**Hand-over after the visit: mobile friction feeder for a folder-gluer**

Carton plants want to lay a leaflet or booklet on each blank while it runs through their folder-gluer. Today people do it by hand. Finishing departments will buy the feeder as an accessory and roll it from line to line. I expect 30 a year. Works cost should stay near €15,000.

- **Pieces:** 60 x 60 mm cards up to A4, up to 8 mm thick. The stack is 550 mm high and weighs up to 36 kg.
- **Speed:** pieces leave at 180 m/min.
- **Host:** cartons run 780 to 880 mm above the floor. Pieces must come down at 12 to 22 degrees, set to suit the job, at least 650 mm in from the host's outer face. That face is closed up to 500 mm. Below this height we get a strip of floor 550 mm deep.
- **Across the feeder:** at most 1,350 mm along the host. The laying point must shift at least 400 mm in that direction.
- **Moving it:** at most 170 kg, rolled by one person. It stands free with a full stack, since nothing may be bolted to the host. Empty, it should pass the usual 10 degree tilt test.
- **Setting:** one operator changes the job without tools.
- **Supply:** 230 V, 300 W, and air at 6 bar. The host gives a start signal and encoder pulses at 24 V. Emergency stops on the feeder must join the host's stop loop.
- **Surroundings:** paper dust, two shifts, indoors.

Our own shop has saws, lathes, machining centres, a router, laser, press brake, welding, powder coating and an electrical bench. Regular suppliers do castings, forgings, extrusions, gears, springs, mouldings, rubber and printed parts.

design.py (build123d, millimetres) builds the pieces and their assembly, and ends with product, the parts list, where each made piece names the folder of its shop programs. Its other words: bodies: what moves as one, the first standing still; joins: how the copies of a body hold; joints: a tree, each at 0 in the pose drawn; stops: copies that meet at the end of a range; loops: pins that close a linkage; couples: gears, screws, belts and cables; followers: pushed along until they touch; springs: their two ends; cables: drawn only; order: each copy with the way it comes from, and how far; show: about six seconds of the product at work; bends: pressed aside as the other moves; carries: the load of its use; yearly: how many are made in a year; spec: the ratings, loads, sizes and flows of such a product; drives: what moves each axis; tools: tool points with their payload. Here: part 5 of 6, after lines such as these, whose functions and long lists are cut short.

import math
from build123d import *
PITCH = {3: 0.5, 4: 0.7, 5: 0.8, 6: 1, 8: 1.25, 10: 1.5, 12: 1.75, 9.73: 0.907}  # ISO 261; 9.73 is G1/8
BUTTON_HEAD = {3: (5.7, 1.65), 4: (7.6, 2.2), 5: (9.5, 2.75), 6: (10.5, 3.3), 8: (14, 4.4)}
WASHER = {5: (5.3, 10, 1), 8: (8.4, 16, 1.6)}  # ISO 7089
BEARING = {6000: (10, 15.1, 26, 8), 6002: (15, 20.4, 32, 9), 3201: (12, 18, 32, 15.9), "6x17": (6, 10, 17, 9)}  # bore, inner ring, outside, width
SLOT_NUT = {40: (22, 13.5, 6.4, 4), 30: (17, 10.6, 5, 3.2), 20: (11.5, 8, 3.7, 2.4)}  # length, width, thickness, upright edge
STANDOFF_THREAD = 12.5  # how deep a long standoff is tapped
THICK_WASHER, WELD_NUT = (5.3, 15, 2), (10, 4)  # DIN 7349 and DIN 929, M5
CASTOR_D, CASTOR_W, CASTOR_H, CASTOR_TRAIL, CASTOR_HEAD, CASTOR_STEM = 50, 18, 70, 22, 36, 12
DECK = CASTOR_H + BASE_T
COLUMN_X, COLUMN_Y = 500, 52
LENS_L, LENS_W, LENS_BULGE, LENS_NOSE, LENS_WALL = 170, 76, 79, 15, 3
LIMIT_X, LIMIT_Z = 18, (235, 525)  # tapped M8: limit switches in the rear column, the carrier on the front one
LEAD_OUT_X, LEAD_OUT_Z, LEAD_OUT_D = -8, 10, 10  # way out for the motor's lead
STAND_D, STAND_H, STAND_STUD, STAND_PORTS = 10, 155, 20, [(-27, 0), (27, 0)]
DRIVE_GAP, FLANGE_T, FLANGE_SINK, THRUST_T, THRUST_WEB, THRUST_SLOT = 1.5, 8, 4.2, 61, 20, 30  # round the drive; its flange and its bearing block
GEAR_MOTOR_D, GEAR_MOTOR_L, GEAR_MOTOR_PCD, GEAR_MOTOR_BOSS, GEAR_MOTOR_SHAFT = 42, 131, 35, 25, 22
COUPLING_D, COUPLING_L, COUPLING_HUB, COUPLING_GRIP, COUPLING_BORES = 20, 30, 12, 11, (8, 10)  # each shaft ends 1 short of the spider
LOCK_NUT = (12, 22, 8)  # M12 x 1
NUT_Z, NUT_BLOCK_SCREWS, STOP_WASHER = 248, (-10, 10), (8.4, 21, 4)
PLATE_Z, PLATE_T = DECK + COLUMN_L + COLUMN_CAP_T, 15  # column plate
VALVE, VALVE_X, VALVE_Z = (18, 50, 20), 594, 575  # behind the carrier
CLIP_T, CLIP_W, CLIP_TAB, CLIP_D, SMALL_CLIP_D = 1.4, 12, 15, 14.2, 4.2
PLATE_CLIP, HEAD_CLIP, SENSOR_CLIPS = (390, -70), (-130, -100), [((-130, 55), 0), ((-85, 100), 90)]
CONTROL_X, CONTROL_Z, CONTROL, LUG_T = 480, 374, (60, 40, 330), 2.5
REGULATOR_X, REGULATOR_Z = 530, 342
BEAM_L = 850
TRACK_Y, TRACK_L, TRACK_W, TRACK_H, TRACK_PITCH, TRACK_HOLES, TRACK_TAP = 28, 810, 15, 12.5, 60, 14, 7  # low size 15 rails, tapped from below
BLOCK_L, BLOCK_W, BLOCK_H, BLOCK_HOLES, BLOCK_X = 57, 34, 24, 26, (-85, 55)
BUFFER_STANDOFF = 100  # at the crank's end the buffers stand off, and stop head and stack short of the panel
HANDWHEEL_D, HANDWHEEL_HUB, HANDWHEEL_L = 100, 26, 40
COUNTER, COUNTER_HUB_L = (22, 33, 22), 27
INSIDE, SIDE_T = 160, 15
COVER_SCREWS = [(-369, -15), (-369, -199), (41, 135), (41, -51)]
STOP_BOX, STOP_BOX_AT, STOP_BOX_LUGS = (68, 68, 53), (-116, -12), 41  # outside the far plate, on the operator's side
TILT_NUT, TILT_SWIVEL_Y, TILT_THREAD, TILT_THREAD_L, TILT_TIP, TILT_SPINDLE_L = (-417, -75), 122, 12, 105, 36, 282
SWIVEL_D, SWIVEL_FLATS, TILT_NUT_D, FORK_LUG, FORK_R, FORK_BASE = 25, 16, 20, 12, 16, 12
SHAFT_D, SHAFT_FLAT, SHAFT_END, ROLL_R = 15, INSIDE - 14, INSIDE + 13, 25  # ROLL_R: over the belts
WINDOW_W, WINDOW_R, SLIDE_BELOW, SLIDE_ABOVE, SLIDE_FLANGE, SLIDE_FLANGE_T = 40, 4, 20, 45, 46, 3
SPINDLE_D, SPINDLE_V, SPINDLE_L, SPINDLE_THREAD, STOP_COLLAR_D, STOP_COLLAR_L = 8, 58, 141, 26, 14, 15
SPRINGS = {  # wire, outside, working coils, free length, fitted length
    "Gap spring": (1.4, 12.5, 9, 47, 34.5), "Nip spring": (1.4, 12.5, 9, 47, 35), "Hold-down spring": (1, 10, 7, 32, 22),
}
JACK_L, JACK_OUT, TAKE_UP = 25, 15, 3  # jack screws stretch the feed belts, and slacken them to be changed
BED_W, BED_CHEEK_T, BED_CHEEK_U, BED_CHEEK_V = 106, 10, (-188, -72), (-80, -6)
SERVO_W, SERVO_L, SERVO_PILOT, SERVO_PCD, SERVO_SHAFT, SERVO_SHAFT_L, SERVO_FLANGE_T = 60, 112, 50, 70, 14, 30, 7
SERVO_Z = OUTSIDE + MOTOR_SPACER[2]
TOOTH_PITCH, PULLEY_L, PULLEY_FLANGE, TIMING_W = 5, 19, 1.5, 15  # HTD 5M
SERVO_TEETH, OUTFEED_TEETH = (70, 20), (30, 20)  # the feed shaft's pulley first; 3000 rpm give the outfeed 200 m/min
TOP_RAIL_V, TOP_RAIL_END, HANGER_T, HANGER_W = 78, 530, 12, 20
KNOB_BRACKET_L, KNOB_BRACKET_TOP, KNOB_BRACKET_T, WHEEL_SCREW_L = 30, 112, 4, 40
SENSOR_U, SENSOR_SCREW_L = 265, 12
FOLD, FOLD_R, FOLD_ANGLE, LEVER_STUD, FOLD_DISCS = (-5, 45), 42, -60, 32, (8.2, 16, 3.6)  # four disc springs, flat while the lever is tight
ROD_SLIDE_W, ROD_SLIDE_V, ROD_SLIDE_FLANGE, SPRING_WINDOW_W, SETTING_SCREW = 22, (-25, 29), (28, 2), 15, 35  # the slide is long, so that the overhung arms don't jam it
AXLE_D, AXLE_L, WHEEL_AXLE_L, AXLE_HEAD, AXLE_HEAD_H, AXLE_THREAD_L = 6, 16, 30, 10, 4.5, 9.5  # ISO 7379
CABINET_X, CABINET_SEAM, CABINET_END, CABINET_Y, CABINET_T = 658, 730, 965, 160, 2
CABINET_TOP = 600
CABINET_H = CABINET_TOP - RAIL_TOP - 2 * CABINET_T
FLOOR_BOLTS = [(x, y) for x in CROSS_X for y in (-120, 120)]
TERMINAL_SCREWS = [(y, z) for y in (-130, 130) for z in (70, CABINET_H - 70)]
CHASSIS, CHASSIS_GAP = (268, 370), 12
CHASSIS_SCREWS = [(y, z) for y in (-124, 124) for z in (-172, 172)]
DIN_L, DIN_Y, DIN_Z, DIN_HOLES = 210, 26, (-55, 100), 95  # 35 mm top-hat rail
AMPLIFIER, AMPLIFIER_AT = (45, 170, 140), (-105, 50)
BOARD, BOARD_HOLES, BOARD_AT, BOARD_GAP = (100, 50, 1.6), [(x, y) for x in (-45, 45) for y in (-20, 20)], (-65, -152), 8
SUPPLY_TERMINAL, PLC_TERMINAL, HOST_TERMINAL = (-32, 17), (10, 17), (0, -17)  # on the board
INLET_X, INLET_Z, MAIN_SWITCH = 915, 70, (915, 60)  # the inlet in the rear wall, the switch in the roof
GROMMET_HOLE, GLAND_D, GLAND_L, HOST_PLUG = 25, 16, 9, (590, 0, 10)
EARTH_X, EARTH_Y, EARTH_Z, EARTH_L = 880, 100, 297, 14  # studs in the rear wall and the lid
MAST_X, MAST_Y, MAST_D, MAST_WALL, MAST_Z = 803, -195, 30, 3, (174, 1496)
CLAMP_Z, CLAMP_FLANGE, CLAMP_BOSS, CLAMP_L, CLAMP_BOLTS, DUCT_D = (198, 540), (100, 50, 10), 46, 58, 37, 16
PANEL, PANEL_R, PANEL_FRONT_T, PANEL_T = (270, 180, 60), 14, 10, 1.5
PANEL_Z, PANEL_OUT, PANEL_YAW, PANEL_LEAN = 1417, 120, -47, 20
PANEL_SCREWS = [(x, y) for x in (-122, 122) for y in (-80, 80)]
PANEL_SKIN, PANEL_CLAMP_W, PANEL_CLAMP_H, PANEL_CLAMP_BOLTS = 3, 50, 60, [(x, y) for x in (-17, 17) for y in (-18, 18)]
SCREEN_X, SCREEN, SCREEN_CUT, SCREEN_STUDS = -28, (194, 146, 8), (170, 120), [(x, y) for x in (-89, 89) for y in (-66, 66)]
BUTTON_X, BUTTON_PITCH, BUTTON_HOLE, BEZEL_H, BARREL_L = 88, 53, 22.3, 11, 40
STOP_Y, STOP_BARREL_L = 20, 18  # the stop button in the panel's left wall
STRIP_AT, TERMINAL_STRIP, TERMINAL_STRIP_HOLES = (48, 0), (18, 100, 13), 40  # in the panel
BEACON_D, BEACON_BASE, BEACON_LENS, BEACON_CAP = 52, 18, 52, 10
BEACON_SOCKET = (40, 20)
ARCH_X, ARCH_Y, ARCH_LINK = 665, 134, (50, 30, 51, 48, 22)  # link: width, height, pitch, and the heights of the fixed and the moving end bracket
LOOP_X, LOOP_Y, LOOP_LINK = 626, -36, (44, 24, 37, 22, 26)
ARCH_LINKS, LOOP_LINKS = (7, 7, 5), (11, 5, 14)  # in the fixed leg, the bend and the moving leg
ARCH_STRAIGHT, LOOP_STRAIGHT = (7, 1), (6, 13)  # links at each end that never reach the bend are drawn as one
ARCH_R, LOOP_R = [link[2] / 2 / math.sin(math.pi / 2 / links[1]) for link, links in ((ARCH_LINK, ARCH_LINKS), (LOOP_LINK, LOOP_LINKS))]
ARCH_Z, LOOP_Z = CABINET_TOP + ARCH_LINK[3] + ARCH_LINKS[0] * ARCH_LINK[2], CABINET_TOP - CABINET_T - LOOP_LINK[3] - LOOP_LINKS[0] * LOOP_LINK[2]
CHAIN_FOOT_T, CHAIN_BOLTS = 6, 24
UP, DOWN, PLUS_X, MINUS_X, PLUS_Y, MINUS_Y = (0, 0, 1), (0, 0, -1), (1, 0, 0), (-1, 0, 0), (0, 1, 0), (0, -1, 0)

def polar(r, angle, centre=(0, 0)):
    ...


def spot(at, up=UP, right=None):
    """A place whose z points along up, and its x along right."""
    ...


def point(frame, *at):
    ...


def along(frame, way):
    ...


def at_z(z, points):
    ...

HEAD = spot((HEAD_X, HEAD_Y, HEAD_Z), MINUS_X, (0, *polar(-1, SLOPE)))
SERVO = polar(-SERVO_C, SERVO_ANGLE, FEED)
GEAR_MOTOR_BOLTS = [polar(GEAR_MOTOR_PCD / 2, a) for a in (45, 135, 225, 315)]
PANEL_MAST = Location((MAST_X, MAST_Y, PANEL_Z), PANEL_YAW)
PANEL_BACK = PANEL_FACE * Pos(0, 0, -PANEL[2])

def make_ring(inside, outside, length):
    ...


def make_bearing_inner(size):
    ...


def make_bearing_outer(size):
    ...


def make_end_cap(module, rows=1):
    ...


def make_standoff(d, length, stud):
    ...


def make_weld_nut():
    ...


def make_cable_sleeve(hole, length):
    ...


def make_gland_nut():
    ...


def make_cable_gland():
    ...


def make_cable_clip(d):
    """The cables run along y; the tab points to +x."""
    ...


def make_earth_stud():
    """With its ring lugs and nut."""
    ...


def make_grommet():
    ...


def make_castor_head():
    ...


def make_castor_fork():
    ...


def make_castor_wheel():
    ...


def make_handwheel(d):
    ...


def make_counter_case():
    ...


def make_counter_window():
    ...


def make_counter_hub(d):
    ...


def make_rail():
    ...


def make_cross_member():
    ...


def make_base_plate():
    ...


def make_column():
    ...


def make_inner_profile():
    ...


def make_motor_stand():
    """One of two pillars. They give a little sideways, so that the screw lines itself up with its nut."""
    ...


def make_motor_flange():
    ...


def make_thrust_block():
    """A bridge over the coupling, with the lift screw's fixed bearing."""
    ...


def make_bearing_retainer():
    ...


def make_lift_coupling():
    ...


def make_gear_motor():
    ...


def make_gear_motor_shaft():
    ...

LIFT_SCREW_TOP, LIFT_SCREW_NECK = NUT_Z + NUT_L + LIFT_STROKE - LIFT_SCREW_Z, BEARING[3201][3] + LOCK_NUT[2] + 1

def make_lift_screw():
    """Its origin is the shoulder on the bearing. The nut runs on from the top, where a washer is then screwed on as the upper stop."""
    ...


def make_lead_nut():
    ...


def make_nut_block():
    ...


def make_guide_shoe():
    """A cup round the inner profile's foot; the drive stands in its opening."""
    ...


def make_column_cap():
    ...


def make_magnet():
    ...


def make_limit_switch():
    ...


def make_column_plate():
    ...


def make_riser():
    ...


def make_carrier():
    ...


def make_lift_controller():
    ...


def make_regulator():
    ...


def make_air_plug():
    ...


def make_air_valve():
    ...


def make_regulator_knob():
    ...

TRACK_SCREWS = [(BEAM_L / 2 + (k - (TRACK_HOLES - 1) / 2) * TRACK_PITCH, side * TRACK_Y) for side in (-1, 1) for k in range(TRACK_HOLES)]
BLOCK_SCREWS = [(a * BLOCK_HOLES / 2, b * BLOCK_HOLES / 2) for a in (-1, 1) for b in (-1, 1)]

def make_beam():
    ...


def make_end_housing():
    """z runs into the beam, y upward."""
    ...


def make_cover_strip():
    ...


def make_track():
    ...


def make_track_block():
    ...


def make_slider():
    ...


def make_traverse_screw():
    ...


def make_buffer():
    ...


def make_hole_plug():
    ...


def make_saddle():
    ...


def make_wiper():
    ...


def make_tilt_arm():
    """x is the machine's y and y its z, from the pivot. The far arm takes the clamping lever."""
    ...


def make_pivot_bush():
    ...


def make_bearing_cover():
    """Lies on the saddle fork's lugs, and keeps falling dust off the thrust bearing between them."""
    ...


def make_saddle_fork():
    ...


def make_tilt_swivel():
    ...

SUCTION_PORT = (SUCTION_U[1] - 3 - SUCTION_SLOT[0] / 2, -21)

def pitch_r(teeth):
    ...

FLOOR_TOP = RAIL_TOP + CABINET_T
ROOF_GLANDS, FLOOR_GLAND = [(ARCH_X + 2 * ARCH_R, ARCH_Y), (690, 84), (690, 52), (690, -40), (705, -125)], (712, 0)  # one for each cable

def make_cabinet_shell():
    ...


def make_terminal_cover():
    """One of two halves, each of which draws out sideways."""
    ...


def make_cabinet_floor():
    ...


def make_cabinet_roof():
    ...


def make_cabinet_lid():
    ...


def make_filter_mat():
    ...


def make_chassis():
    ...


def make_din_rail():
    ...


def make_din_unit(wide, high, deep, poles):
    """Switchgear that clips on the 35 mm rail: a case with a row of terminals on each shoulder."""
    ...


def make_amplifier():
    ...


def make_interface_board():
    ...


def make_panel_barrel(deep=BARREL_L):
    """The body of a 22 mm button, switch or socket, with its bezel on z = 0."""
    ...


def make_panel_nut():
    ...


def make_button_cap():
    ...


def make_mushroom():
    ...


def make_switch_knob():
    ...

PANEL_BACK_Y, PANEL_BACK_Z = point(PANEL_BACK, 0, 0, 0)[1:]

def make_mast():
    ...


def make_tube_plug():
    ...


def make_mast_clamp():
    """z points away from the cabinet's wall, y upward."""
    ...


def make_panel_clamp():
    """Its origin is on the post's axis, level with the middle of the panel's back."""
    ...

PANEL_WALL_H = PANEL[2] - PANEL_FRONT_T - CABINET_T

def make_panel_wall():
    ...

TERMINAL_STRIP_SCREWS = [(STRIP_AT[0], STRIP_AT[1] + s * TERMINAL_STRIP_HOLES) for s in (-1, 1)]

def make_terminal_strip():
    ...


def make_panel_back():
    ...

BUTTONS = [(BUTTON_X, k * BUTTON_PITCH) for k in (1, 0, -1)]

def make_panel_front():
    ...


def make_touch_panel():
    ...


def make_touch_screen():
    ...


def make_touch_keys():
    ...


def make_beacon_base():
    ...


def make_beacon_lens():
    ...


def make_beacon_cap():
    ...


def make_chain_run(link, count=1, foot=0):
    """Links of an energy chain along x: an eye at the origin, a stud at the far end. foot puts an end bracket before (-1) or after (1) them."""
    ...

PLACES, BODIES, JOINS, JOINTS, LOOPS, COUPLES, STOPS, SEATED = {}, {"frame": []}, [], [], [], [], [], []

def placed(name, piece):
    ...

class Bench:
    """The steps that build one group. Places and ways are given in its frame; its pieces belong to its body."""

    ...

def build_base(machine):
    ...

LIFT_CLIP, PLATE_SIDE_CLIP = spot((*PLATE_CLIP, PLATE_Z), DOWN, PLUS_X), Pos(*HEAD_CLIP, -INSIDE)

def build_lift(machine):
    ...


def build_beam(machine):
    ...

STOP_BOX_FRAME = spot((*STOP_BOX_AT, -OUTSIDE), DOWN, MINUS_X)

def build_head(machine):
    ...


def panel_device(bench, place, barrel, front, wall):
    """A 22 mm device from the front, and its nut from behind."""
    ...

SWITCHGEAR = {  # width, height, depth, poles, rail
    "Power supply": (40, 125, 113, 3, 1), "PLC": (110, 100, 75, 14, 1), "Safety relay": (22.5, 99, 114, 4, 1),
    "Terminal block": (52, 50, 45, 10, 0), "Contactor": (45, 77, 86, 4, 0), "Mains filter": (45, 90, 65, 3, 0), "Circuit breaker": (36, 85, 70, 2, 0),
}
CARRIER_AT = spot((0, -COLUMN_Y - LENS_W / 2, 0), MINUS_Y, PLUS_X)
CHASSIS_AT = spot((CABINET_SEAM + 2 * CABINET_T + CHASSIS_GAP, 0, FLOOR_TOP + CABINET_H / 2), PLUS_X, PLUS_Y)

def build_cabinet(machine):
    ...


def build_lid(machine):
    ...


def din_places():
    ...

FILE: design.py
DIN_AT = din_places()


def build_panel(machine):
    post = machine.sub("post", Pos(MAST_X, MAST_Y, MAST_Z[0]))
    mast = post.put("Panel post")
    JOINS.append([post.put("Tube plug", Location(), DOWN, 13), mast, "press"])
    machine.mount(post, UP, CLAMP_Z[1] - MAST_Z[0] + 35)
    for z in CLAMP_Z:
        machine.set_screw(8, 8, MINUS_Y, (MAST_X, MAST_Y - MAST_D / 2, z))
    panel = machine.sub("panel", PANEL_MAST * PANEL_BACK)
    back = panel.put("Panel back")
    JOINS.append([panel.put("Panel wall", Pos(0, 0, CABINET_T), UP, 10), back, "weld"])
    panel.put("Panel clamp", PANEL_BACK.inverse() * Pos(0, 0, PANEL_BACK_Z), DOWN, 10)
    panel.screws("Button", 5, 12, UP, at_z(CABINET_T, PANEL_CLAMP_BOLTS))
    panel.put("Terminal strip", Pos(*STRIP_AT, CABINET_T), UP, PANEL[2])
    panel.screws("Button", 3, 6, DOWN, at_z(0, TERMINAL_STRIP_SCREWS))
    panel_device(panel, spot((-PANEL[0] / 2, STOP_Y, CABINET_T + PANEL_WALL_H / 2), MINUS_X, PLUS_Y), "Stop button", "Stop mushroom", PANEL_T)
    front, glass = panel.sub("panel front", Pos(0, 0, PANEL[2])), SCREEN[2] - 1
    front.put("Panel front")
    front.step([front.copy("Touch panel", Pos(SCREEN_X, 0)), front.copy("Touch screen", Pos(SCREEN_X - 18, 0, glass)), front.copy("Touch keys", Pos(SCREEN_X + SCREEN[0] / 2 - 26, 0, glass))], UP, 32)
    JOINS.extend([face, "Touch panel-1", "glue"] for face in ("Touch screen-1", "Touch keys-1"))  # bonded by their maker
    front.screws("Button", 4, 8, DOWN, [(SCREEN_X + x, y, -PANEL_SKIN) for x, y in SCREEN_STUDS])
    for colour, at in zip(("Green", "Red", "Blue"), BUTTONS):
        panel_device(front, Pos(*at), f"{colour} button", f"{colour} button cap", PANEL_SKIN)
    panel.mount(front, UP, BARREL_L)
    panel.screws("Cap", 4, 55, DOWN, at_z(0, PANEL_SCREWS))
    machine.mount(panel, UP, MAST_Z[1] - PANEL_Z + 60)
    machine.set_screw(8, 8, along(PANEL_MAST, PLUS_Y), point(PANEL_MAST, 0, MAST_D / 2, PANEL_BACK_Z))
    top = Pos(MAST_X, MAST_Y, MAST_Z[1])
    base, lens, cap = machine.step([machine.copy("Beacon base", top), machine.copy("Beacon lens", top * Pos(0, 0, BEACON_BASE)), machine.copy("Beacon cap", top * Pos(0, 0, BEACON_BASE + BEACON_LENS))], UP, 28)
    JOINS.extend([[lens, base, "glue"], [cap, lens, "glue"]])  # they come as one unit, locked by bayonets
    machine.set_screw(4, 5, PLUS_Y, (MAST_X, MAST_Y + MAST_D / 2, MAST_Z[1] - BEACON_SOCKET[1] / 2))


CHAIN_WAYS = {}


def build_chain(machine, name, frame, link, links, straight, r):
    """In frame the bend arches over the origin, from the fixed leg at x = r to the moving one."""
    chain, (before, bend, after), pitch = machine.sub(name, frame), links, link[2]
    chain.steps = machine.steps
    pins = [(r, -k * pitch) for k in range(before, 0, -1)] + [polar(r, 180 * k / bend) for k in range(bend + 1)] + [(-r, -k * pitch) for k in range(1, after + 1)]
    places = [Location(a, math.degrees(math.atan2(b[1] - a[1], b[0] - a[0]))) for a, b in zip(pins, pins[1:])]
    first, last, body = straight[0], len(places) - straight[1], "frame"
    # The links are clipped together on the bench, and the chain is laid in as one
    chain.put(f"{name} fixed end", places[0], in_place="threaded")
    chain.screws("Cap", 5, 16, PLUS_Y, [(r + s * CHAIN_BOLTS, pins[0][1] - link[3] + CHAIN_FOOT_T, 0) for s in (-1, 1)])
    CHAIN_WAYS[name] = [(body, frame * places[first - 1])]
    for k in range(first, last + 1):
        carrier, body = body, f"{name.lower()} {k - first + 1}"
        chain.put(f"{name} moving end" if k == last else f"{name} link", places[k], body=body, in_place="threaded")
        chain.joint(body, "hinge", carrier, (*pins[k], 0), UP, range=[-30, 30], limp=True)  # stops in the links let it bend one way only
        CHAIN_WAYS[name].append((body, frame * places[k]))
    bolts = [(s * CHAIN_BOLTS - r, pins[-1][1] - link[4] + CHAIN_FOOT_T, 0) for s in (-1, 1)]
    chain.screws("Cap", 5, 12, PLUS_Y, bolts, body="lift")
    LOOPS.extend({"between": [body, "lift"], "at": point(frame, *bolt), "axis": UP} for bolt in bolts)


def build_chains(machine):
    build_chain(machine, "Standing chain", spot((ARCH_X + ARCH_R, ARCH_Y, ARCH_Z), MINUS_Y, PLUS_X), ARCH_LINK, ARCH_LINKS, ARCH_STRAIGHT, ARCH_R)
    build_chain(machine, "Hanging chain", spot((LOOP_X, LOOP_Y + LOOP_R, LOOP_Z), MINUS_X, PLUS_Y), LOOP_LINK, LOOP_LINKS, LOOP_STRAIGHT, LOOP_R)
    machine.put("Host plug", spot(HOST_PLUG, MINUS_X), MINUS_X, 20)
    for side, place in ((1, Pos(0, 0, FLOOR_TOP + 0.5)), (-1, Location((0, 0, FLOOR_TOP + CABINET_H - 0.5), (180, 0, 0)))):
        machine.put("Terminal cover", place, (0, side, 0), CABINET_Y + 5)
        machine.screws("Button", 5, 10, MINUS_X, [(CABINET_X, y, FLOOR_TOP + z) for y, z in TERMINAL_SCREWS if y * side > 0])
        machine.detour((-15, 0, 0), (0, 130 * side, 0))


MACHINE = Bench("machine", "frame")
for stage in (build_base, build_lift, build_beam, build_cabinet, build_panel, build_lid, build_chains, build_head):
    stage(MACHINE)


# ---------------------------------------------------------------- cables


def cable(d, *corners, finish="black rubber"):
    """Corners are (body, point) or (body, point, how far the bend may reach along each leg)."""
    at = [Vector(corner[1]) for corner in corners]
    ways = [(b - a).normalized() for a, b in zip(at, at[1:])]
    room = [(b - a).length / (1 if k in (0, len(ways) - 1) else 2) - 0.05 for k, (a, b) in enumerate(zip(at, at[1:]))]
    through = [(corners[0][0], at[0], ways[0])]
    for k, (body, _, *reach) in enumerate(corners[1:-1], 1):
        cut = min(reach[0] if reach else 3.6 * d * max(1, math.tan(math.radians(ways[k - 1].get_angle(ways[k]) / 2))), room[k - 1], room[k])
        through += [(body, at[k] - ways[k - 1] * cut, ways[k - 1]), (body, at[k] + ways[k] * cut, ways[k])]
    through.append((corners[-1][0], at[-1], ways[-1]))
    kept = [p for k, p in enumerate(through) if k == 0 or (p[1] - through[k - 1][1]).length > 1]
    return {"d": d, "finish": finish, "through": [[body, [round(v, 2) for v in p], [round(v, 4) for v in way]] for body, p, way in kept]}


def fixed(*points, body="frame", frame=Location()):
    return [(body, point(frame, *p[:3]), *p[3:]) for p in points]


def on_head(*points):
    return fixed(*points, body="head", frame=HEAD)


WIRING = 185  # how far in front of the chassis the wires cross over


def terminal(name, pole, row):
    """Out of a terminal on the upper (1) or lower (-1) row, to the wiring plane."""
    wide, high, deep, poles, rail = SWITCHGEAR[name]
    y, z = DIN_AT[name] + (pole - (poles - 1) / 2) * wide / poles, DIN_Z[rail] + row * 0.375 * high
    return fixed((y, z, deep - 13), (y, z, WIRING), frame=CHASSIS_AT)


def socket(k, offset=0):
    y, z = AMPLIFIER_AT[0], AMPLIFIER_AT[1] + 55 * k + offset
    return fixed((y, z, AMPLIFIER[2] + 8), (y, z, WIRING), frame=CHASSIS_AT)


def board_terminal(x, y):
    at = (BOARD_AT[0] + x, BOARD_AT[1] + y + math.copysign(3, y))
    return fixed((*at, BOARD_GAP + BOARD[2]), (*at, WIRING), frame=CHASSIS_AT)


def inlet(offset=0):
    return fixed((INLET_X + offset, CABINET_Y - BARREL_L, FLOOR_TOP + INLET_Z), (INLET_X + offset, 70, FLOOR_TOP + INLET_Z))


def main_switch(offset):
    x, y = MAIN_SWITCH
    return fixed((x, y + offset, CABINET_TOP - BARREL_L), (x, y + offset, CABINET_TOP - BARREL_L - 50))


def wire(d, start, end, finish="grey rubber"):
    return cable(d, *start, *end[::-1], finish=finish)


def through_window(x, z):
    """From the lift controller's side, through the carrier plate."""
    return fixed((CONTROL_X + CONTROL[0] / 2, -112, z), (x, -112, z), (x, -78, z))


def in_chain(name, link, side=0):
    """From pin to pin through the links that bend."""
    return [(body, point(place, 0, 0, side), link[2] / 2) for body, place in CHAIN_WAYS[name][1:]]


def out_of_roof(gland, y, z):
    """From the wiring plane through the upper grommet, and up through a gland."""
    return fixed((900, y, z), (712, y, z), (*ROOF_GLANDS[gland], 530))


def hanging_run(x, top=640):
    """It leaves the moving end between the cheeks of its bracket."""
    return fixed((x, LOOP_Y + 2 * LOOP_R, top)) + in_chain("Hanging chain", LOOP_LINK, LOOP_X - x) + fixed((x, LOOP_Y, PLATE_Z - 17), body="lift")


BUNDLE = {"servo": (-3, 0), "air": (4, 0), "photocell": (1.6, -4.5), "stop": (1.6, 4.5)}  # where each line lies in the large clips
CLIP_Z = CLIP_T + CLIP_D / 2


def free_loop(line, start):
    """Under the column plate and between the columns to the clip; from there it hangs under the head, long enough for the whole traverse."""
    x, z = BUNDLE[line]
    under = fixed((start, -2 * x, PLATE_Z - 22 - z), (PLATE_CLIP[0] + x, -2 * x, PLATE_Z - 22 - z), body="lift")
    loop = fixed((x, -25, CLIP_Z + z), (x, 100, CLIP_Z + z), body="lift", frame=LIFT_CLIP) + fixed((400 + 2 * x, -190 + 2 * z, 560, 50), body="lift")
    return under + loop + fixed((370 + 2 * z, -290 - 2 * x, 560, 50), body="head")


def head_clip(line, top):
    x, z = BUNDLE[line]
    return fixed((x, -60, CLIP_Z + z), (x, top, CLIP_Z + z), body="head", frame=HEAD * PLATE_SIDE_CLIP)


POST_LINES = {6: (-3, 0), 5: (3, 1.6), 4: (2, -3.6), 3: (-2, 5)}  # where each line lies in the post's two ducts


def into_panel(d):
    x, z = POST_LINES[d]
    return fixed((x, 0, PANEL_BACK_Z + z), (x, PANEL_BACK_Y - 11, PANEL_BACK_Z + z), frame=PANEL_MAST)


def up_the_post(d):
    x, z = POST_LINES[d]
    return fixed((880, -100, 230 + 3 * z), (MAST_X + x, -120, CLAMP_Z[0] + z), (MAST_X + x, MAST_Y, CLAMP_Z[0] + z)) + into_panel(d)


def in_panel(*points):
    return fixed(*points, frame=PANEL_MAST * PANEL_BACK)


def on_strip(side, y):
    return in_panel((STRIP_AT[0] + side * TERMINAL_STRIP[0] / 2, y, CABINET_T + TERMINAL_STRIP[2] / 2))


def on_valve(x, y):
    return fixed((VALVE_X + x, VALVE_Z + y, -VALVE[2] / 2 - 2), frame=CARRIER_AT)


def earth(*corners):
    """From the stud in the cabinet's rear wall."""
    return cable(3, *fixed((EARTH_X, CABINET_Y - CABINET_T - EARTH_L, EARTH_Z), (EARTH_X, EARTH_Y, EARTH_Z)), *corners, finish="green rubber")


SENSOR_Z, STOP_GLAND = CLIP_T + SMALL_CLIP_D / 2 - INSIDE, point(STOP_BOX_FRAME, -STOP_BOX[0] / 4, -STOP_BOX[1] / 2 - 16, STOP_BOX[2] / 2)
CABLES = [
    # mains: inlet, main switch, breaker, filter; then the 24 V supply, and the amplifier behind the contactor
    wire(6, inlet(), main_switch(4)),
    wire(6, main_switch(-4), terminal("Circuit breaker", 1, -1)),
    wire(5, terminal("Circuit breaker", 1, 1), terminal("Mains filter", 0, 1)),
    wire(5, terminal("Mains filter", 2, -1), terminal("Contactor", 1, -1)),
    wire(5, terminal("Mains filter", 0, -1), terminal("Power supply", 0, -1)),
    wire(5, terminal("Contactor", 1, 1), socket(-1)),
    # 24 V, stop circuit and signals
    wire(4, terminal("Power supply", 0, 1), terminal("Terminal block", 0, 1), "blue rubber"),
    wire(3, terminal("Terminal block", 3, 1), terminal("PLC", 0, -1), "blue rubber"),
    wire(3, terminal("Terminal block", 6, 1), terminal("Safety relay", 0, -1), "blue rubber"),
    wire(4, terminal("Terminal block", 9, 1), terminal("Contactor", 2, -1), "blue rubber"),
    wire(3, terminal("Terminal block", 4, -1), board_terminal(*SUPPLY_TERMINAL), "blue rubber"),
    wire(3, terminal("PLC", 13, -1), terminal("Contactor", 0, 1)),  # reset, through the contactor's mirror contact
    wire(3, terminal("Contactor", 0, -1), terminal("Safety relay", 1, 1)),
    wire(3, board_terminal(*HOST_TERMINAL), terminal("Safety relay", 1, -1)),  # two pairs of the host's lead go on to the stop loop
    wire(3, terminal("Safety relay", 3, -1), terminal("Contactor", 3, 1)),
    wire(4, terminal("PLC", 3, -1), socket(0)),
    wire(4, terminal("PLC", 6, -1), board_terminal(*PLC_TERMINAL)),
    wire(4, terminal("Contactor", 2, 1), terminal("Terminal block", 8, -1), "blue rubber"),
    wire(3, terminal("PLC", 12, -1), terminal("Terminal block", 7, 1)),
    # earth: inlet, lid, chassis with its filter and drives, and the stand; the head is earthed through the servo's cable
    earth(*inlet(-7)[::-1]),
    earth(*fixed((920, EARTH_Y, EARTH_Z + 40), (925, EARTH_Y, EARTH_Z), (CABINET_END - CABINET_T - EARTH_L, EARTH_Y, EARTH_Z))),
    earth(*fixed((*CHASSIS_SCREWS[2], 135), (*CHASSIS_SCREWS[2], BUTTON_HEAD[5][1]), frame=CHASSIS_AT)),
    earth(*fixed((*FLOOR_BOLTS[3], 240), (*FLOOR_BOLTS[3], FLOOR_TOP + BUTTON_HEAD[8][1]))),
    # servo: power, earth and encoder in one cable, through the standing chain
    cable(8, *socket(1), *fixed((931, ARCH_Y, 530), (*ROOF_GLANDS[0], 574, 25)), *in_chain("Standing chain", ARCH_LINK), *fixed((ARCH_X, ARCH_Y, PLATE_Z - 35), body="lift"),
          *free_loop("servo", 615), *head_clip("servo", 42), *on_head((HEAD_CLIP[0], -95, -85), (*SERVO, -70), (*SERVO, SERVO_Z - SERVO_L - 12))),
    cable(4, *terminal("PLC", 3, 1), *out_of_roof(1, 5, 578), *fixed((*ROOF_GLANDS[1], 640)), *hanging_run(LOOP_X + 10), *free_loop("photocell", LOOP_X + 10), *head_clip("photocell", 30),
          *on_head((SENSOR_CLIPS[0][0][0], -20, SENSOR_Z), (SENSOR_CLIPS[0][0][0], SENSOR_CLIPS[1][0][1], SENSOR_Z), (45, SENSOR_CLIPS[1][0][1], SENSOR_Z), (50, 180, -110, 40), (40, 180, 0, 45), (40, TOP_RAIL_V + 13, 6, 30),
                   (170, TOP_RAIL_V + 13, 0), (200, TOP_RAIL_V + 13, -16), (220, TOP_RAIL_V, -16), (SENSOR_U - 10, TOP_RAIL_V, -16)), finish="grey rubber"),
    cable(4, *terminal("Safety relay", 2, 1), *out_of_roof(2, 3, 584), *fixed((*ROOF_GLANDS[2], 652)), *hanging_run(LOOP_X, 652), *free_loop("stop", LOOP_X), *on_head((STOP_GLAND[0], -200, STOP_GLAND[2]), STOP_GLAND)),
    cable(6, *fixed((REGULATOR_X + 15, -118, REGULATOR_Z), (578, -118, REGULATOR_Z), (578, -122, 449), (578, -78, 449), (VALVE_X, -78, 520)), *on_valve(0, -VALVE[1] / 2)),
    cable(6, *on_valve(0, VALVE[1] / 2), *fixed((VALVE_X, -78, 640), (VALVE_X, 0, 640)), *hanging_run(LOOP_X - 10), *free_loop("air", LOOP_X - 10), *head_clip("air", SUCTION_PORT[1] - HEAD_CLIP[1]),
          *on_head((*SUCTION_PORT, CLIP_Z - INSIDE), (*SUCTION_PORT, -BED_W / 2 - 56))),
    cable(4, *terminal("PLC", 8, 1), *out_of_roof(3, -2, 585), *fixed((*ROOF_GLANDS[3], 650), (640, -78, 650), (640, -78, VALVE_Z)), *on_valve(VALVE[0] / 2, 0), finish="grey rubber"),
    # lift: supply and commands, two motors with their encoders, two limit switches
    cable(7, *terminal("Terminal block", 7, -1), *fixed((900, 0, 190), (*FLOOR_GLAND, 190), (*FLOOR_GLAND, 110), (690, -115, 110), (575, -115, 125, 40), (500, -115, 170, 40), (425, -115, 290, 60), (460, -115, 345, 20), (460, -115, CONTROL_Z))),
    cable(4, *through_window(573, 459), *fixed((586, -84, 380), (590, -110, 94), (460, -112, 94, 40), (392, -85, 94, 35), (395, -6, 96, 35), (COLUMN_X + LEAD_OUT_X, 2, 100), (COLUMN_X + LEAD_OUT_X, -COLUMN_Y, 100), (COLUMN_X + LEAD_OUT_X, -COLUMN_Y, DECK + STAND_H - GEAR_MOTOR_L))),
    cable(4, *through_window(583, 459), *fixed((594, -78, 400), (594, -2, 290), (400, 0, 280, 70), (400, 0, 112, 70), (470, -2, 106), (COLUMN_X - LEAD_OUT_X, -2, 100), (COLUMN_X - LEAD_OUT_X, COLUMN_Y, 100), (COLUMN_X - LEAD_OUT_X, COLUMN_Y, DECK + STAND_H - GEAR_MOTOR_L))),
    *[cable(3, *through_window(x, 469), *fixed((598, -70, z), (598, 130, z), (COLUMN_X - LIMIT_X, 130, DECK + limit), (COLUMN_X - LIMIT_X, COLUMN_Y + LENS_W / 2 + 24, DECK + limit))) for x, z, limit in zip((583, 574), (430, 510), LIMIT_Z)],
    # through the post: the touch panel's supply and data, twelve cores for buttons, lamps and beacon, and the stop loop
    cable(5, *terminal("PLC", 10, -1), *up_the_post(5), *in_panel((POST_LINES[5][0], 8, PANEL[2] - 30))),
    cable(6, *terminal("PLC", 8, -1), *up_the_post(6), *on_strip(-1, -12)),
    cable(4, *terminal("Safety relay", 0, 1), *up_the_post(4), *in_panel((-80, STOP_Y, 22), (STOP_BARREL_L - PANEL[0] / 2, STOP_Y, 22))),

    cable(3, *on_strip(-1, 20), *into_panel(3)[::-1], *fixed((POST_LINES[3][0], 0, MAST_Z[1] - PANEL_Z), frame=PANEL_MAST)),
    *[cable(3, *in_panel((x, y, PANEL[2] - BARREL_L), (x, y, 8)), *on_strip(1, 0.7 * y)) for x, y in BUTTONS],
    # the lead to the host machine's start barrier, encoder and stop loop
    cable(6, *board_terminal(*HOST_TERMINAL), *fixed((940, -4, 578), (700, -4, 578), (705, -70, 535), (705, -125, 535), (705, -125, 650), (712, -205, 650), (712, -205, 450, 80), (697, -205, 200, 80), (668, -205, 76), (690, -110, 70), (640, HOST_PLUG[1], HOST_PLUG[2]), HOST_PLUG)),
]

# ---------------------------------------------------------------- what each piece is made of

ALU, EXTRUDED, STAINLESS, SHEET = "aluminium 6061-T6", "aluminium 6063-T6", "stainless steel 304", "steel DC01"
ANODISED, BRIGHT, BLACK = "#d4d6d8 anodised aluminium", "stainless steel", "#161616 plastic"
MADE = {
    (ALU, ANODISED): [
        "Motor flange", "Thrust block", "Nut block", "Column plate", "Riser", "Slider", "Saddle", "Tilt arm", "Saddle fork", "Head fork", "Near side plate", "Far side plate", "Bearing slide", "Tie rod", "Motor plate",
        "Bed cheek", "Bed roller", "Near outfeed bracket", "Far outfeed bracket", "Rod slide", "Upper arm", "Lower arm", "Small roller", "Feed roller", "Belt roller", "Wheel hub", "Wheel core", "Shaft collar", "Gap knob",
        "Small cord pulley", "Large cord pulley", "Guide foot", "Side guide", "Guide rider", "Strip holder", "Arm seat", "Post foot", "Rest arm", "Rail hanger", "Cover post"],
    (EXTRUDED, ANODISED): ["Rail", "Cross member", "Column", "Inner profile", "Beam", "Bridge", "Rear beam", "Rear arm", "Rear post", "Top rail", "Cable bar"],
    ("aluminium 5052-H32", ANODISED): ["Cover strip"],
    (ALU, "#161616 anodised aluminium"): ["End housing", "Post clamp", "Panel clamp"],
    (ALU, "#e9eaea paint"): ["Panel front"],
    (STAINLESS, BRIGHT): ["Bearing retainer", "Bearing cover", "Panel post", "Slide strip", "Rear support", "Wheel arm", "Knob bracket", "Gap spindle", "Tilt spindle"],
    (STAINLESS, "#77705f stainless steel"): ["Magazine guide"],
    ("stainless steel 303", BRIGHT): ["Motor stand", "Bed axle", "Upper rod", "Lower rod", "Pivot pin", "Tilt collar", "Stop collar", "Arm stud"],
    ("steel C45", "steel"): ["Drive shaft", "Outfeed shaft", "Plain shaft", "Separator shaft"],
    (STAINLESS, "steel"): list(SPRINGS),
    ("mild steel S235", "#b9bbbe paint"): ["Base plate"],
    (SHEET, "#c8101a paint"): ["Red cover", "Cover step", "Cover end"],
    (SHEET, "#d5d6d6 paint"): ["Cabinet floor", "Cabinet shell", "Cabinet roof", "Cabinet lid", "Terminal cover"],
    (SHEET, "#e9eaea paint"): ["Panel back", "Panel wall"],
    (SHEET, "#1b1b1c paint"): ["Carrier plate"],
    ("galvanised steel DX51D", "zinc steel"): ["Chassis plate"],
    ("phosphor bronze", "bronze"): ["Pivot ring", "Tilt swivel", "Tilt nut"],
    ("acetal (POM)", BLACK): ["Guide shoe", "Column cap", "Wiper", "Suction bed"],
    ("TPU", "#b8a888 plastic"): ["Separator tyre"],
    ("TPU", "#8d8c86 plastic"): ["Nip tyre"],
    ("FR4", "green"): ["Interface board"],
}


def thread(male, d, start, end, pitch=None):
    return {"male": male, "d": d, "pitch": pitch or PITCH[d], "from": list(start), "to": list(end)}


def stud(d, length):
    return thread(True, d, (0, 0, 0), (0, 0, -length))


def taps(d, points, depth, way=DOWN):
    return [thread(False, d, p, Vector(p) + Vector(way) * depth) for p in points]


def bought(name, material, finish, grams, *threads, **more):
    return {"bought": name, "material": material, "finish": finish, "grams": grams, **({"threads": list(threads)} if threads else {}), **more}


def pulley(teeth, d, grams):
    return bought(f"toothed pulley HTD 5M, {teeth} teeth, 15 wide, bore {d} with keyway", "aluminium", "aluminium", grams, *taps(4, [(pitch_r(teeth), 0, PULLEY_L / 2)], pitch_r(teeth) - d / 2, MINUS_X))


def standoff(d, length, tip, grams):
    return bought(f"hexagon standoff M{d} x {length}, male and female", "steel", "zinc steel", grams, stud(d, tip), *taps(d, [(0, 0, length)], min(length - 1.5, STANDOFF_THREAD)))


def barrel(name, finish=BLACK):
    return bought(name, "plastic", finish, 35, thread(True, 22, (0, 0, 0), (0, 0, -14), 1))


CASTOR, LIFT_MOTOR = "heavy-duty swivel castor 50 mm with wheel and swivel lock, stem M10, 120 kg", "planetary gear motor 24 V 60 W, 42 mm, 150 rpm, 3 N m, with Hall encoder"
LIFT_SCREW, TRAVERSE_SCREW = "lead screw Tr16 x 4, 387 long, machined ends, with bronze flange nut", "lead screw Tr16 x 4, 946 long, machined ends, with bronze flange nut"
GUIDE, THRUST = "linear guide size 15, low, rail 810 long tapped from below, two carriages", "thrust ball bearing 51101"
SERVO_MOTOR, TURN_COUNTER, TOUCH = "AC servo motor 230 V 400 W, 1.27 N m, 3000 rpm, 60 mm flange, with encoder", "mechanical position counter, hollow shaft", "touch panel 7 inch, 24 V 7 W"
BEACON, REGULATOR = "signal beacon 24 V 2 W LED, amber, for 30 mm tube", "pressure regulator G1/8, 0.5 to 8 bar, with gauge and bracket"
STOP_STATION = "emergency stop station 68 x 68 with gland, twist release, 2 NC, 24 V"
STOP, MAIN = "emergency stop button 22 mm, twist release, 2 NC, 24 V", "main switch 22 mm, 2 poles, 230 V 10 A"
BOUGHT = {
    "Castor head": bought(CASTOR, "steel", "zinc steel", 45, thread(True, 10, (0, 0, 0), (0, 0, CASTOR_STEM))),
    "Castor fork": bought(CASTOR, "steel", "zinc steel", 85),
    "Castor wheel": bought(CASTOR, "plastic", "#4b4d50 plastic", 30),
    "Rail cap": bought("profile end cap 40 x 80", "plastic", "#2c2c2e plastic", 15),
    "Post cap": bought("profile end cap 30 x 30", "plastic", BLACK, 4),
    "Top rail cap": bought("profile end cap 20 x 20", "plastic", BLACK, 2),
    "Hole plug": bought("soft cover plug 11 mm, 44 mm head", "TPE", BLACK, 4),
    **{f"Slot nut {module}": bought(f"slide-in slot nut M{d} for {module} mm profile", "steel", "zinc steel", grams, *taps(d, [(0, 0, 0.8)], SLOT_NUT[module][2] + 0.8)) for module, d, grams in ((40, 8, 11), (30, 5, 6), (20, 5, 2))},
    "Short slot nut": bought("slot nut M5 for 40 mm profile, 11 long", "steel", "zinc steel", 6, *taps(5, [(0, 0, 0.8)], SLOT_NUT[40][2] + 0.8)),
    "Lift coupling": bought("jaw coupling 20 x 30, bores 8 and 10, 5 N m", "aluminium", "aluminium", 20, *[thread(False, 4, (0, COUPLING_D / 2, z), (0, d / 2, z)) for d, z in zip(COUPLING_BORES, (COUPLING_GRIP / 2, COUPLING_L - COUPLING_GRIP / 2))]),
    "Bearing lock nut": bought("self-locking round nut M12 x 1 for bearings, 22 x 8", "steel", "blackened steel", 15, thread(False, LOCK_NUT[0], (0, 0, 0), (0, 0, LOCK_NUT[2]), 1)),
    "Stop washer": bought("thick washer DIN 7349 for M8, 21 x 4", "steel", "zinc steel", 9),
    "Magnet": bought("neodymium disc magnet 8 x 2", "steel", "nickel", 0.8),
    "Lift motor": bought(LIFT_MOTOR, "steel", "black paint", 850, *taps(4, at_z(0, GEAR_MOTOR_BOLTS), 8)),
    "Lift motor shaft": bought(LIFT_MOTOR, "steel", "steel", 15),
    "Thrust bearing race": bought(THRUST, "steel", "steel", 15),
    "Thrust bearing washer": bought(THRUST, "steel", "steel", 8),
    "Lift screw": bought(LIFT_SCREW, "steel", "steel", 450, thread(True, LOCK_NUT[0], (0, 0, -LIFT_SCREW_NECK), (0, 0, 2 - BEARING[3201][3]), 1), *taps(8, [(0, 0, LIFT_SCREW_TOP)], 15)),
    "Lift nut": bought(LIFT_SCREW, "bronze", "bronze", 80),
    "Traverse screw": bought(TRAVERSE_SCREW, "steel", "steel", 1150),
    "Traverse nut": bought(TRAVERSE_SCREW, "bronze", "bronze", 80),
    "Limit switch": bought("magnetic proximity sensor M8, contactless, 24 V PNP", "stainless steel", BRIGHT, 12, thread(True, 8, (0, 0, 0), (0, 0, -8))),
    "Guide rail": bought(GUIDE, "steel", "steel", 1010, *taps(5, [(x - BEAM_L / 2, 0, 0) for x, _ in TRACK_SCREWS[:TRACK_HOLES]], TRACK_TAP, UP)),
    "Guide carriage": bought(GUIDE, "steel", "steel", 150, *taps(4, at_z(BLOCK_H, BLOCK_SCREWS), 5.5)),
    **{f"Bearing {size} {ring} ring": {"bought": f"BEARING {size}"} for size in (6000, 6002) for ring in ("inner", "outer")},
    **{f"Bearing 3201 {ring} ring": bought("double-row angular contact ball bearing 3201-2RS, 12 x 32 x 15.9", "steel", "steel", grams) for ring, grams in (("inner", 15), ("outer", 43))},
    **{f"Bearing 6x17 {ring} ring": bought("double-row ball bearing 30/6-2RS, 6 x 17 x 9", "steel", "steel", grams) for ring, grams in (("inner", 3), ("outer", 7))},
    "Roller axle": bought("shoulder screw ISO 7379, 6 x 16, zinc plated", "steel", "zinc steel", 7, stud(5, AXLE_THREAD_L)),
    "Roller spacer": bought("spacer sleeve 9 x 6.1 x 7", "steel", "zinc steel", 1.9),
    "Wheel spacer": bought("spacer sleeve 9 x 6.1 x 21", "steel", "zinc steel", 5.7),
    "Motor spacer": bought("spacer sleeve 12 x 5.3 x 20", "aluminium", "aluminium", 5),
    "Jack screw": {"bought": f"ISO4017 M8x{JACK_L}"},
    "Jack nut": {"bought": "ISO4035 M8"},
    "Disc springs": bought("four disc springs DIN 2093 A 16 in series, 16 x 8.2 x 0.9, 5 high when free", "steel", "blackened steel", 4.2),
    "Wheel axle": bought("shoulder screw ISO 7379, 6 x 30, zinc plated", "steel", "zinc steel", 10, stud(5, AXLE_THREAD_L)),
    "Pivot bush": bought("flanged plain bearing bush 25 x 28 x 16.5, self-lubricating", "plastic", "#4b4d50 plastic", 4),
    "Buffer": bought("rubber buffer 15 x 30 with stud M4", "rubber", "black rubber", 9, stud(4, 10)),
    "Counter case": bought(TURN_COUNTER, "plastic", BLACK, 20),
    "Counter window": bought(TURN_COUNTER, "plastic", "white plastic", 1),
    **{f"Counter hub {d}": bought(TURN_COUNTER, "steel", "steel", 15, *taps(3, [(7, 0, COUNTER_HUB_L - 2.5)], 7 - d / 2, MINUS_X)) for d in (8, 10)},
    **{f"{name} handwheel": bought(f"disc handwheel 100 mm with handle, bore {d}", "plastic", BLACK, 170, *taps(6, [(-HANDWHEEL_HUB / 2, 0, 11)], (HANDWHEEL_HUB - d) / 2, PLUS_X)) for name, d in (("Traverse", 10), ("Tilt", TILT_THREAD))},
    "Clamping lever": bought("adjustable clamping lever M8 x 32, 63 long", "zinc", "#1b1b1c paint", 83, stud(8, LEVER_STUD)),
    "Small clamping lever": bought("adjustable clamping lever M5 x 20, 45 long", "zinc", "#1b1b1c paint", 35, stud(5, 20)),
    "Wheel thumb screw": bought("knurled thumb screw M5 x 40 with nylon locking patch, plastic head 18", "steel", BLACK, 10, stud(5, WHEEL_SCREW_L)),
    "Rail thumb screw": bought("knurled thumb screw M5 x 20, stainless, head 22", "stainless steel", BRIGHT, 24, stud(5, 20)),
    "Hold-down thumb screw": bought("knurled thumb screw M5 x 35 with nylon locking patch, plastic head 18", "steel", BLACK, 9, stud(5, SETTING_SCREW)),
    "Sensor thumb screw": bought("knurled thumb screw M5 x 12, plastic head 18", "steel", BLACK, 6, stud(5, SENSOR_SCREW_L)),
    "Filter mat": bought("self-adhesive filter mat 190 x 45 x 5, polyester fleece", "plastic", "white plastic", 8),
    "Guide thumb screw": bought("knurled thumb screw M5 x 45, plastic head 22", "steel", BLACK, 12, stud(5, 45)),
    **{f"Washer M{d}": {"bought": f"ISO7089 M{d}"} for d in WASHER},
    **{f"Dowel pin {size}": {"bought": f"ISO2338 {size}"} for size in ("4x20", "6x12", "6x16")},
    "Thick washer": bought("thick washer DIN 7349 for M5, 15 x 2", "steel", "zinc steel", 2.4),
    "Weld nut": bought("hexagon weld nut DIN 929 M5", "steel", "#d5d6d6 paint", 2, *taps(5, [(0, 0, 0)], WELD_NUT[1], UP)),
    "Tube plug": bought("ribbed plug for 30 x 3 tube", "plastic", BLACK, 4),
    "Key": bought("parallel key DIN 6885 A 5 x 5 x 16", "steel", "steel", 3),
    "Servo motor": bought(SERVO_MOTOR, "aluminium", "black paint", 900),
    "Servo rotor": bought(SERVO_MOTOR, "steel", "steel", 350),
    "Servo pulley": pulley(SERVO_TEETH[1], SERVO_SHAFT, 32),
    **{f"Pulley {teeth}": pulley(teeth, SHAFT_D, grams) for teeth, grams in ((20, 30), (30, 80), (70, 300))},
    "Servo belt": bought("toothed belt HTD 635-5M-15", "rubber", "black rubber", 35),
    "Outfeed drive belt": bought("toothed belt HTD 230-5M-15", "rubber", "black rubber", 13),
    "Round belt": bought("round belt 3 mm, polyurethane, endless, 235 long", "rubber", "#2e8b57 rubber", 2),
    "Crossed belt": bought("round belt 3 mm, polyurethane, endless, 225 long", "rubber", "#2e8b57 rubber", 2),
    "Feed belt": bought("friction feed belt 28 x 3 with polyurethane core, endless, 480 long", "rubber", "#8a3b2c rubber", 48),
    "Suction belt": bought("friction feed belt 28 x 3 with polyurethane core, endless, perforated, 480 long", "rubber", "#8a3b2c rubber", 46),
    "Outfeed belt": bought("elastic flat belt 20 x 1, 1100 long, spliced in place", "rubber", "#11966a rubber", 26, inside="black rubber"),
    "Pressure wheel": bought("no-crush wheel 60 x 25, polyurethane, bore 21", "TPU", "#e8452c plastic", 38),
    "Ejector": bought("inline two-stage vacuum ejector G1/8, 40 l/min, 6 mm push-in", "plastic", BLACK, 15, thread(True, 9.73, (0, 0, 0), (0, 0, -7))),
    "Photocell": bought("diffuse photoelectric sensor 24 V PNP with bracket", "plastic", BLACK, 20),
    "Air regulator": bought(REGULATOR, "zinc", "#1b1b1c paint", 180, *taps(9.73, [(0, -15, 24)], 9, PLUS_Y)),
    "Air plug": bought("quick-coupling plug G1/8, bore 5, for 6 bar", "brass", "brass", 10, thread(True, 9.73, (0, 0, 0), (0, 0, -7))),
    "Air valve": bought("solenoid valve 3/2, normally shut, 24 V 2 W, 6 mm push-in, 200 l/min", "plastic", BLACK, 60),
    "Regulator knob": bought(REGULATOR, "plastic", "#1d3f9a plastic", 8),
    "Lift controller": bought("lifting column controller, 2 channels, 24 V 8 A, with height memory", "plastic", "#d3d4d4 plastic", 700),
    **{f"Standing chain {part}": bought("energy chain 50 x 30, radius 115, with end brackets", "plastic", BLACK, grams) for part, grams in (("fixed end", 220), ("link", 26), ("moving end", 60))},
    **{f"Hanging chain {part}": bought("energy chain 44 x 24, radius 60, with end brackets", "plastic", BLACK, grams) for part, grams in (("fixed end", 110), ("link", 15), ("moving end", 245))},
    "Grommet": bought("rubber grommet for a 25 mm hole, 2 mm wall", "rubber", "black rubber", 4),
    "Column sleeve": bought("rubber sleeve grommet for a 10 mm hole, 16 long", "rubber", "black rubber", 1),
    "Post sleeve": bought("rubber sleeve grommet for a 16 mm hole, 25 long", "rubber", "black rubber", 3),
    "Cable gland": bought("cable gland M16 x 1.5 with strain relief, 4 to 9 mm", "plastic", "grey plastic", 6, thread(True, GLAND_D, (0, 0, 0), (0, 0, -GLAND_L), 1.5)),
    "Gland nut": bought("lock nut M16 x 1.5", "plastic", "grey plastic", 1, thread(False, GLAND_D, (0, 0, 0), (0, 0, -5), 1.5)),
    "Cable clip": bought("cable clamp, P-clip 14 mm, for M5", "plastic", BLACK, 2),
    "Small cable clip": bought("cable clamp, P-clip 4 mm, for M5", "plastic", BLACK, 1),
    "Terminal strip": bought("terminal strip, 12 poles, 24 V", "plastic", "white plastic", 40, *taps(3, [(0, s * TERMINAL_STRIP_HOLES, 0) for s in (-1, 1)], 6, UP)),
    "Earth stud": bought("earth stud M6, weld-on, with ring lugs, toothed washer and nut", "steel", "copper", 9),
    "Buffer standoff": standoff(4, BUFFER_STANDOFF, 8, 34),
    "Cover standoff": standoff(5, CABINET_SEAM - CABINET_X - CABINET_T, 6, 35),
    "Chassis standoff": standoff(5, CHASSIS_GAP, 6, 6),
    "Board standoff": standoff(3, BOARD_GAP, 4, 2),
    "DIN rail": bought("top-hat rail 35 x 7.5, 210 long", "steel", "zinc steel", 70),
    "Power supply": bought("DIN rail power supply 230 V to 24 V 10 A 240 W", "aluminium", "aluminium", 600),
    "PLC": bought("PLC 24 V, 14 inputs, 10 outputs, pulse output, Ethernet", "plastic", "#4a5358 plastic", 420),
    "Safety relay": bought("safety relay 24 V, 2 channels, monitored reset", "plastic", "yellow plastic", 190),
    "Terminal block": bought("DIN rail terminal block, 10 poles, 24 A", "plastic", "grey plastic", 80),
    "Contactor": bought("contactor 4 poles 230 V 16 A with mirror contact, coil 24 V", "plastic", "grey plastic", 330),
    "Mains filter": bought("mains filter 230 V 6 A, DIN rail", "steel", "zinc steel", 260),
    "Circuit breaker": bought("circuit breaker (fuse) 2 poles 230 V C6 A", "plastic", "white plastic", 220),
    "Servo amplifier": bought("servo amplifier 230 V 400 W, 2.8 A, 8.5 A peak", "aluminium", "#2b2d30 paint", 1000),
    "Stop button": barrel(STOP, "yellow plastic"),
    "Stop mushroom": bought(STOP, "plastic", "red plastic", 12),
    "Stop box": bought(STOP_STATION, "plastic", "yellow plastic", 160),
    "Box mushroom": bought(STOP_STATION, "plastic", "red plastic", 12),
    "Main switch": barrel(MAIN),
    "Switch knob": bought(MAIN, "plastic", "red plastic", 6),
    "Mains inlet": barrel("mains inlet connector 22 mm, 3 poles with earth, 230 V 16 A"),
    "Host plug": bought("circular plug, 12 poles, 24 V", "plastic", BLACK, 30),
    "Panel nut": bought("lock nut M22 x 1", "plastic", BLACK, 2, thread(False, 22, (0, 0, 0), (0, 0, -5), 1)),
    **{f"{colour} button": barrel(f"lit push button 22 mm, 24 V, {colour.lower()}", "chrome") for colour in ("Green", "Red", "Blue")},
    **{f"{colour} button cap": bought(f"lit push button 22 mm, 24 V, {colour.lower()}", "plastic", f"{tint} plastic", 2) for colour, tint in (("Green", "#2f9a5c"), ("Red", "#e0503e"), ("Blue", "#7fb0e0"))},
    "Touch panel": bought(TOUCH, "plastic", "#17191c plastic", 700, *taps(4, at_z(0, SCREEN_STUDS), 6, UP)),
    "Touch screen": bought(TOUCH, "glass", "#1d2b38 plastic", 40),
    "Touch keys": bought(TOUCH, "plastic", "#6f747a plastic", 5),
    "Beacon base": bought(BEACON, "plastic", BLACK, 60, *taps(4, [(0, BEACON_SOCKET[0] / 2, -BEACON_SOCKET[1] / 2)], (BEACON_SOCKET[0] - MAST_D) / 2, MINUS_Y)),
    "Beacon lens": bought(BEACON, "plastic", "#b4500c plastic", 30),
    "Beacon cap": bought(BEACON, "plastic", "#3a1c0c plastic", 15),
}
PIECES = {name: {"folder": name.lower().replace(" ", "_").replace("-", "_"), "material": material, "finish": finish} for (material, finish), names in MADE.items() for name in names}
PIECES["Separator tyre"]["folder"] = PIECES["Nip tyre"]["folder"] = "tyre"
for name, threads in {
    "Gap spindle": [thread(True, SPINDLE_D, (0, 0, 0), (0, 0, SPINDLE_THREAD))],
    "Bearing slide": taps(SPINDLE_D, [(0, SLIDE_ABOVE, SIDE_T / 2)], 23.5, MINUS_Y),
    "Tilt spindle": [thread(True, TILT_THREAD, (0, 0, 0), (0, 0, TILT_THREAD_L))],
    "Tilt nut": taps(TILT_THREAD, [(TILT_NUT_D / 2, 0, 0)], TILT_NUT_D, MINUS_X),
    "Motor stand": [thread(True, 6, (0, 0, STAND_H + 2), (0, 0, STAND_H + STAND_STUD))],
    "Thrust block": taps(6, at_z(0, STAND_PORTS), STAND_STUD - FLANGE_T + 2, UP),
    "Cover post": [stud(5, 10)],
    "Near side plate": taps(5, at_z(SIDE_T, COVER_SCREWS), SIDE_T),
}.items():
    PIECES[name]["threads"] = threads

if __name__ == "__main__":
    assembly = Compound(children=[
        *placed("Base plate", make_base_plate()),  # Base plate
        *placed("Castor head", make_castor_head()),  # Castor head
        *placed("Castor fork", make_castor_fork()),  # Castor fork
        *placed("Castor wheel", make_castor_wheel()),  # Castor wheel
        *placed("Rail", make_rail()),  # Rail
        *placed("Rail cap", make_end_cap(40, 2)),  # Rail cap
        *placed("Cross member", make_cross_member()),  # Cross member
        *placed("Motor stand", make_motor_stand()),  # Motor stand
        *placed("Thrust block", make_thrust_block()),  # Thrust block
        *placed("Bearing 3201 outer ring", make_bearing_outer(3201)),  # Bearing 3201 outer ring
        *placed("Bearing 3201 inner ring", make_bearing_inner(3201)),  # Bearing 3201 inner ring
        *placed("Bearing retainer", make_bearing_retainer()),  # Bearing retainer
        *placed("Bearing lock nut", make_ring(*LOCK_NUT)),  # Bearing lock nut
        *placed("Lift coupling", make_lift_coupling()),  # Lift coupling
        *placed("Motor flange", make_motor_flange()),  # Motor flange
        *placed("Lift motor", make_gear_motor()),  # Lift motor
        *placed("Lift motor shaft", make_gear_motor_shaft()),  # Lift motor shaft
        *placed("Column", make_column()),  # Column
        *placed("Column sleeve", make_cable_sleeve(LEAD_OUT_D, 16)),  # Column sleeve
        *placed("Guide shoe", make_guide_shoe()),  # Guide shoe
        *placed("Inner profile", make_inner_profile()),  # Inner profile
        *placed("Lift screw", make_lift_screw()),  # Lift screw
        *placed("Lift nut", make_lead_nut()),  # Lift nut
        *placed("Nut block", make_nut_block()),  # Nut block
        *placed("Stop washer", make_ring(*STOP_WASHER)),  # Stop washer
        *placed("Column cap", make_column_cap()),  # Column cap
        *placed("Magnet", make_magnet()),  # Magnet
        *placed("Limit switch", make_limit_switch()),  # Limit switch
        *placed("Column plate", make_column_plate()),  # Column plate
        *placed("Riser", make_riser()),  # Riser
        *placed("Cable clip", make_cable_clip(CLIP_D)),  # Cable clip
        *placed("Small cable clip", make_cable_clip(SMALL_CLIP_D)),  # Small cable clip
        *placed("Beam", make_beam()),  # Beam
        *placed("Slider", make_slider()),  # Slider
        *placed("Guide rail", make_track()),  # Guide rail
        *placed("Guide carriage", make_track_block()),  # Guide carriage
        *placed("Traverse screw", make_traverse_screw()),  # Traverse screw
        *placed("Traverse nut", make_lead_nut()),  # Traverse nut
        *placed("End housing", make_end_housing()),  # End housing
        *placed("Bearing 6000 outer ring", make_bearing_outer(6000)),  # Bearing 6000 outer ring
        *placed("Bearing 6000 inner ring", make_bearing_inner(6000)),  # Bearing 6000 inner ring
        *placed("Buffer", make_buffer()),  # Buffer
        *placed("Buffer standoff", make_standoff(4, BUFFER_STANDOFF, 8)),  # Buffer standoff
        *placed("Hole plug", make_hole_plug()),  # Hole plug
        *placed("Counter case", make_counter_case()),  # Counter case
        *placed("Counter window", make_counter_window()),  # Counter window
        *placed("Counter hub 10", make_counter_hub(10)),  # Counter hub 10
        *placed("Traverse handwheel", make_handwheel(10)),  # Traverse handwheel
        *placed("Cover strip", make_cover_strip()),  # Cover strip
        *placed("Saddle", make_saddle()),  # Saddle
        *placed("Tilt arm", make_tilt_arm()),  # Tilt arm
        *placed("Pivot bush", make_pivot_bush()),  # Pivot bush
        *placed("Wiper", make_wiper()),  # Wiper
        *placed("Saddle fork", make_saddle_fork()),  # Saddle fork
        *placed("Bearing cover", make_bearing_cover()),  # Bearing cover
        *placed("Tilt swivel", make_tilt_swivel()),  # Tilt swivel
        *placed("Cabinet floor", make_cabinet_floor()),  # Cabinet floor
        *placed("Cabinet shell", make_cabinet_shell()),  # Cabinet shell
        *placed("Earth stud", make_earth_stud()),  # Earth stud
        *placed("Cabinet roof", make_cabinet_roof()),  # Cabinet roof
        *placed("Weld nut", make_weld_nut()),  # Weld nut
        *placed("Grommet", make_grommet()),  # Grommet
        *placed("Cable gland", make_cable_gland()),  # Cable gland
        *placed("Gland nut", make_gland_nut()),  # Gland nut
        *placed("Post clamp", make_mast_clamp()),  # Post clamp
        *placed("Cover standoff", make_standoff(5, CABINET_SEAM - CABINET_X - CABINET_T, 6)),  # Cover standoff
        *placed("Terminal cover", make_terminal_cover()),  # Terminal cover
        *placed("Chassis standoff", make_standoff(5, CHASSIS_GAP, 6)),  # Chassis standoff
        *placed("Chassis plate", make_chassis()),  # Chassis plate
        *placed("DIN rail", make_din_rail()),  # DIN rail
        *placed("Power supply", make_din_unit(*SWITCHGEAR["Power supply"][:4])),  # Power supply
        *placed("PLC", make_din_unit(*SWITCHGEAR["PLC"][:4])),  # PLC
        *placed("Safety relay", make_din_unit(*SWITCHGEAR["Safety relay"][:4])),  # Safety relay
        *placed("Terminal block", make_din_unit(*SWITCHGEAR["Terminal block"][:4])),  # Terminal block
        *placed("Contactor", make_din_unit(*SWITCHGEAR["Contactor"][:4])),  # Contactor
        *placed("Mains filter", make_din_unit(*SWITCHGEAR["Mains filter"][:4])),  # Mains filter
        *placed("Circuit breaker", make_din_unit(*SWITCHGEAR["Circuit breaker"][:4])),  # Circuit breaker
        *placed("Servo amplifier", make_amplifier()),  # Servo amplifier
        *placed("Board standoff", make_standoff(3, BOARD_GAP, 4)),  # Board standoff
        *placed("Interface board", make_interface_board()),  # Interface board
        *placed("Stop button", make_panel_barrel(STOP_BARREL_L)),  # Stop button
        *placed("Stop mushroom", make_mushroom()),  # Stop mushroom
        *placed("Panel nut", make_panel_nut()),  # Panel nut
        *placed("Main switch", make_panel_barrel()),  # Main switch
        *placed("Switch knob", make_switch_knob()),  # Switch knob
        *placed("Mains inlet", make_panel_barrel()),  # Mains inlet
        *placed("Carrier plate", make_carrier()),  # Carrier plate
        *placed("Air valve", make_air_valve()),  # Air valve
        *placed("Lift controller", make_lift_controller()),  # Lift controller
        *placed("Air regulator", make_regulator()),  # Air regulator
        *placed("Regulator knob", make_regulator_knob()),  # Regulator knob
        *placed("Air plug", make_air_plug()),  # Air plug
        *placed("Panel post", make_mast()),  # Panel post
        *placed("Tube plug", make_tube_plug()),  # Tube plug
        *placed("Panel back", make_panel_back()),  # Panel back
        *placed("Panel wall", make_panel_wall()),  # Panel wall
        *placed("Panel clamp", make_panel_clamp()),  # Panel clamp
        *placed("Terminal strip", make_terminal_strip()),  # Terminal strip
        *placed("Panel front", make_panel_front()),  # Panel front
        *placed("Touch panel", make_touch_panel()),  # Touch panel
        *placed("Touch screen", make_touch_screen()),  # Touch screen
        *placed("Touch keys", make_touch_keys()),  # Touch keys
        *placed("Green button", make_panel_barrel()),  # Green button
        *placed("Green button cap", make_button_cap()),  # Green button cap
        *placed("Red button", make_panel_barrel()),  # Red button
        *placed("Red button cap", make_button_cap()),  # Red button cap
        *placed("Blue button", make_panel_barrel()),  # Blue button
        *placed("Blue button cap", make_button_cap()),  # Blue button cap
        *placed("Beacon base", make_beacon_base()),  # Beacon base
        *placed("Beacon lens", make_beacon_lens()),  # Beacon lens
        *placed("Beacon cap", make_beacon_cap()),  # Beacon cap
        *placed("Post sleeve", make_cable_sleeve(DUCT_D, 25)),  # Post sleeve
        *placed("Cabinet lid", make_cabinet_lid()),  # Cabinet lid
        *placed("Filter mat", make_filter_mat()),  # Filter mat
        *placed("Standing chain fixed end", make_chain_run(ARCH_LINK, ARCH_STRAIGHT[0], -1)),  # Standing chain fixed end
        *placed("Standing chain link", make_chain_run(ARCH_LINK)),  # Standing chain link
        *placed("Standing chain moving end", make_chain_run(ARCH_LINK, ARCH_STRAIGHT[1], 1)),  # Standing chain moving end
        *placed("Hanging chain fixed end", make_chain_run(LOOP_LINK, LOOP_STRAIGHT[0], -1)),  # Hanging chain fixed end
        *placed("Hanging chain link", make_chain_run(LOOP_LINK)),  # Hanging chain link
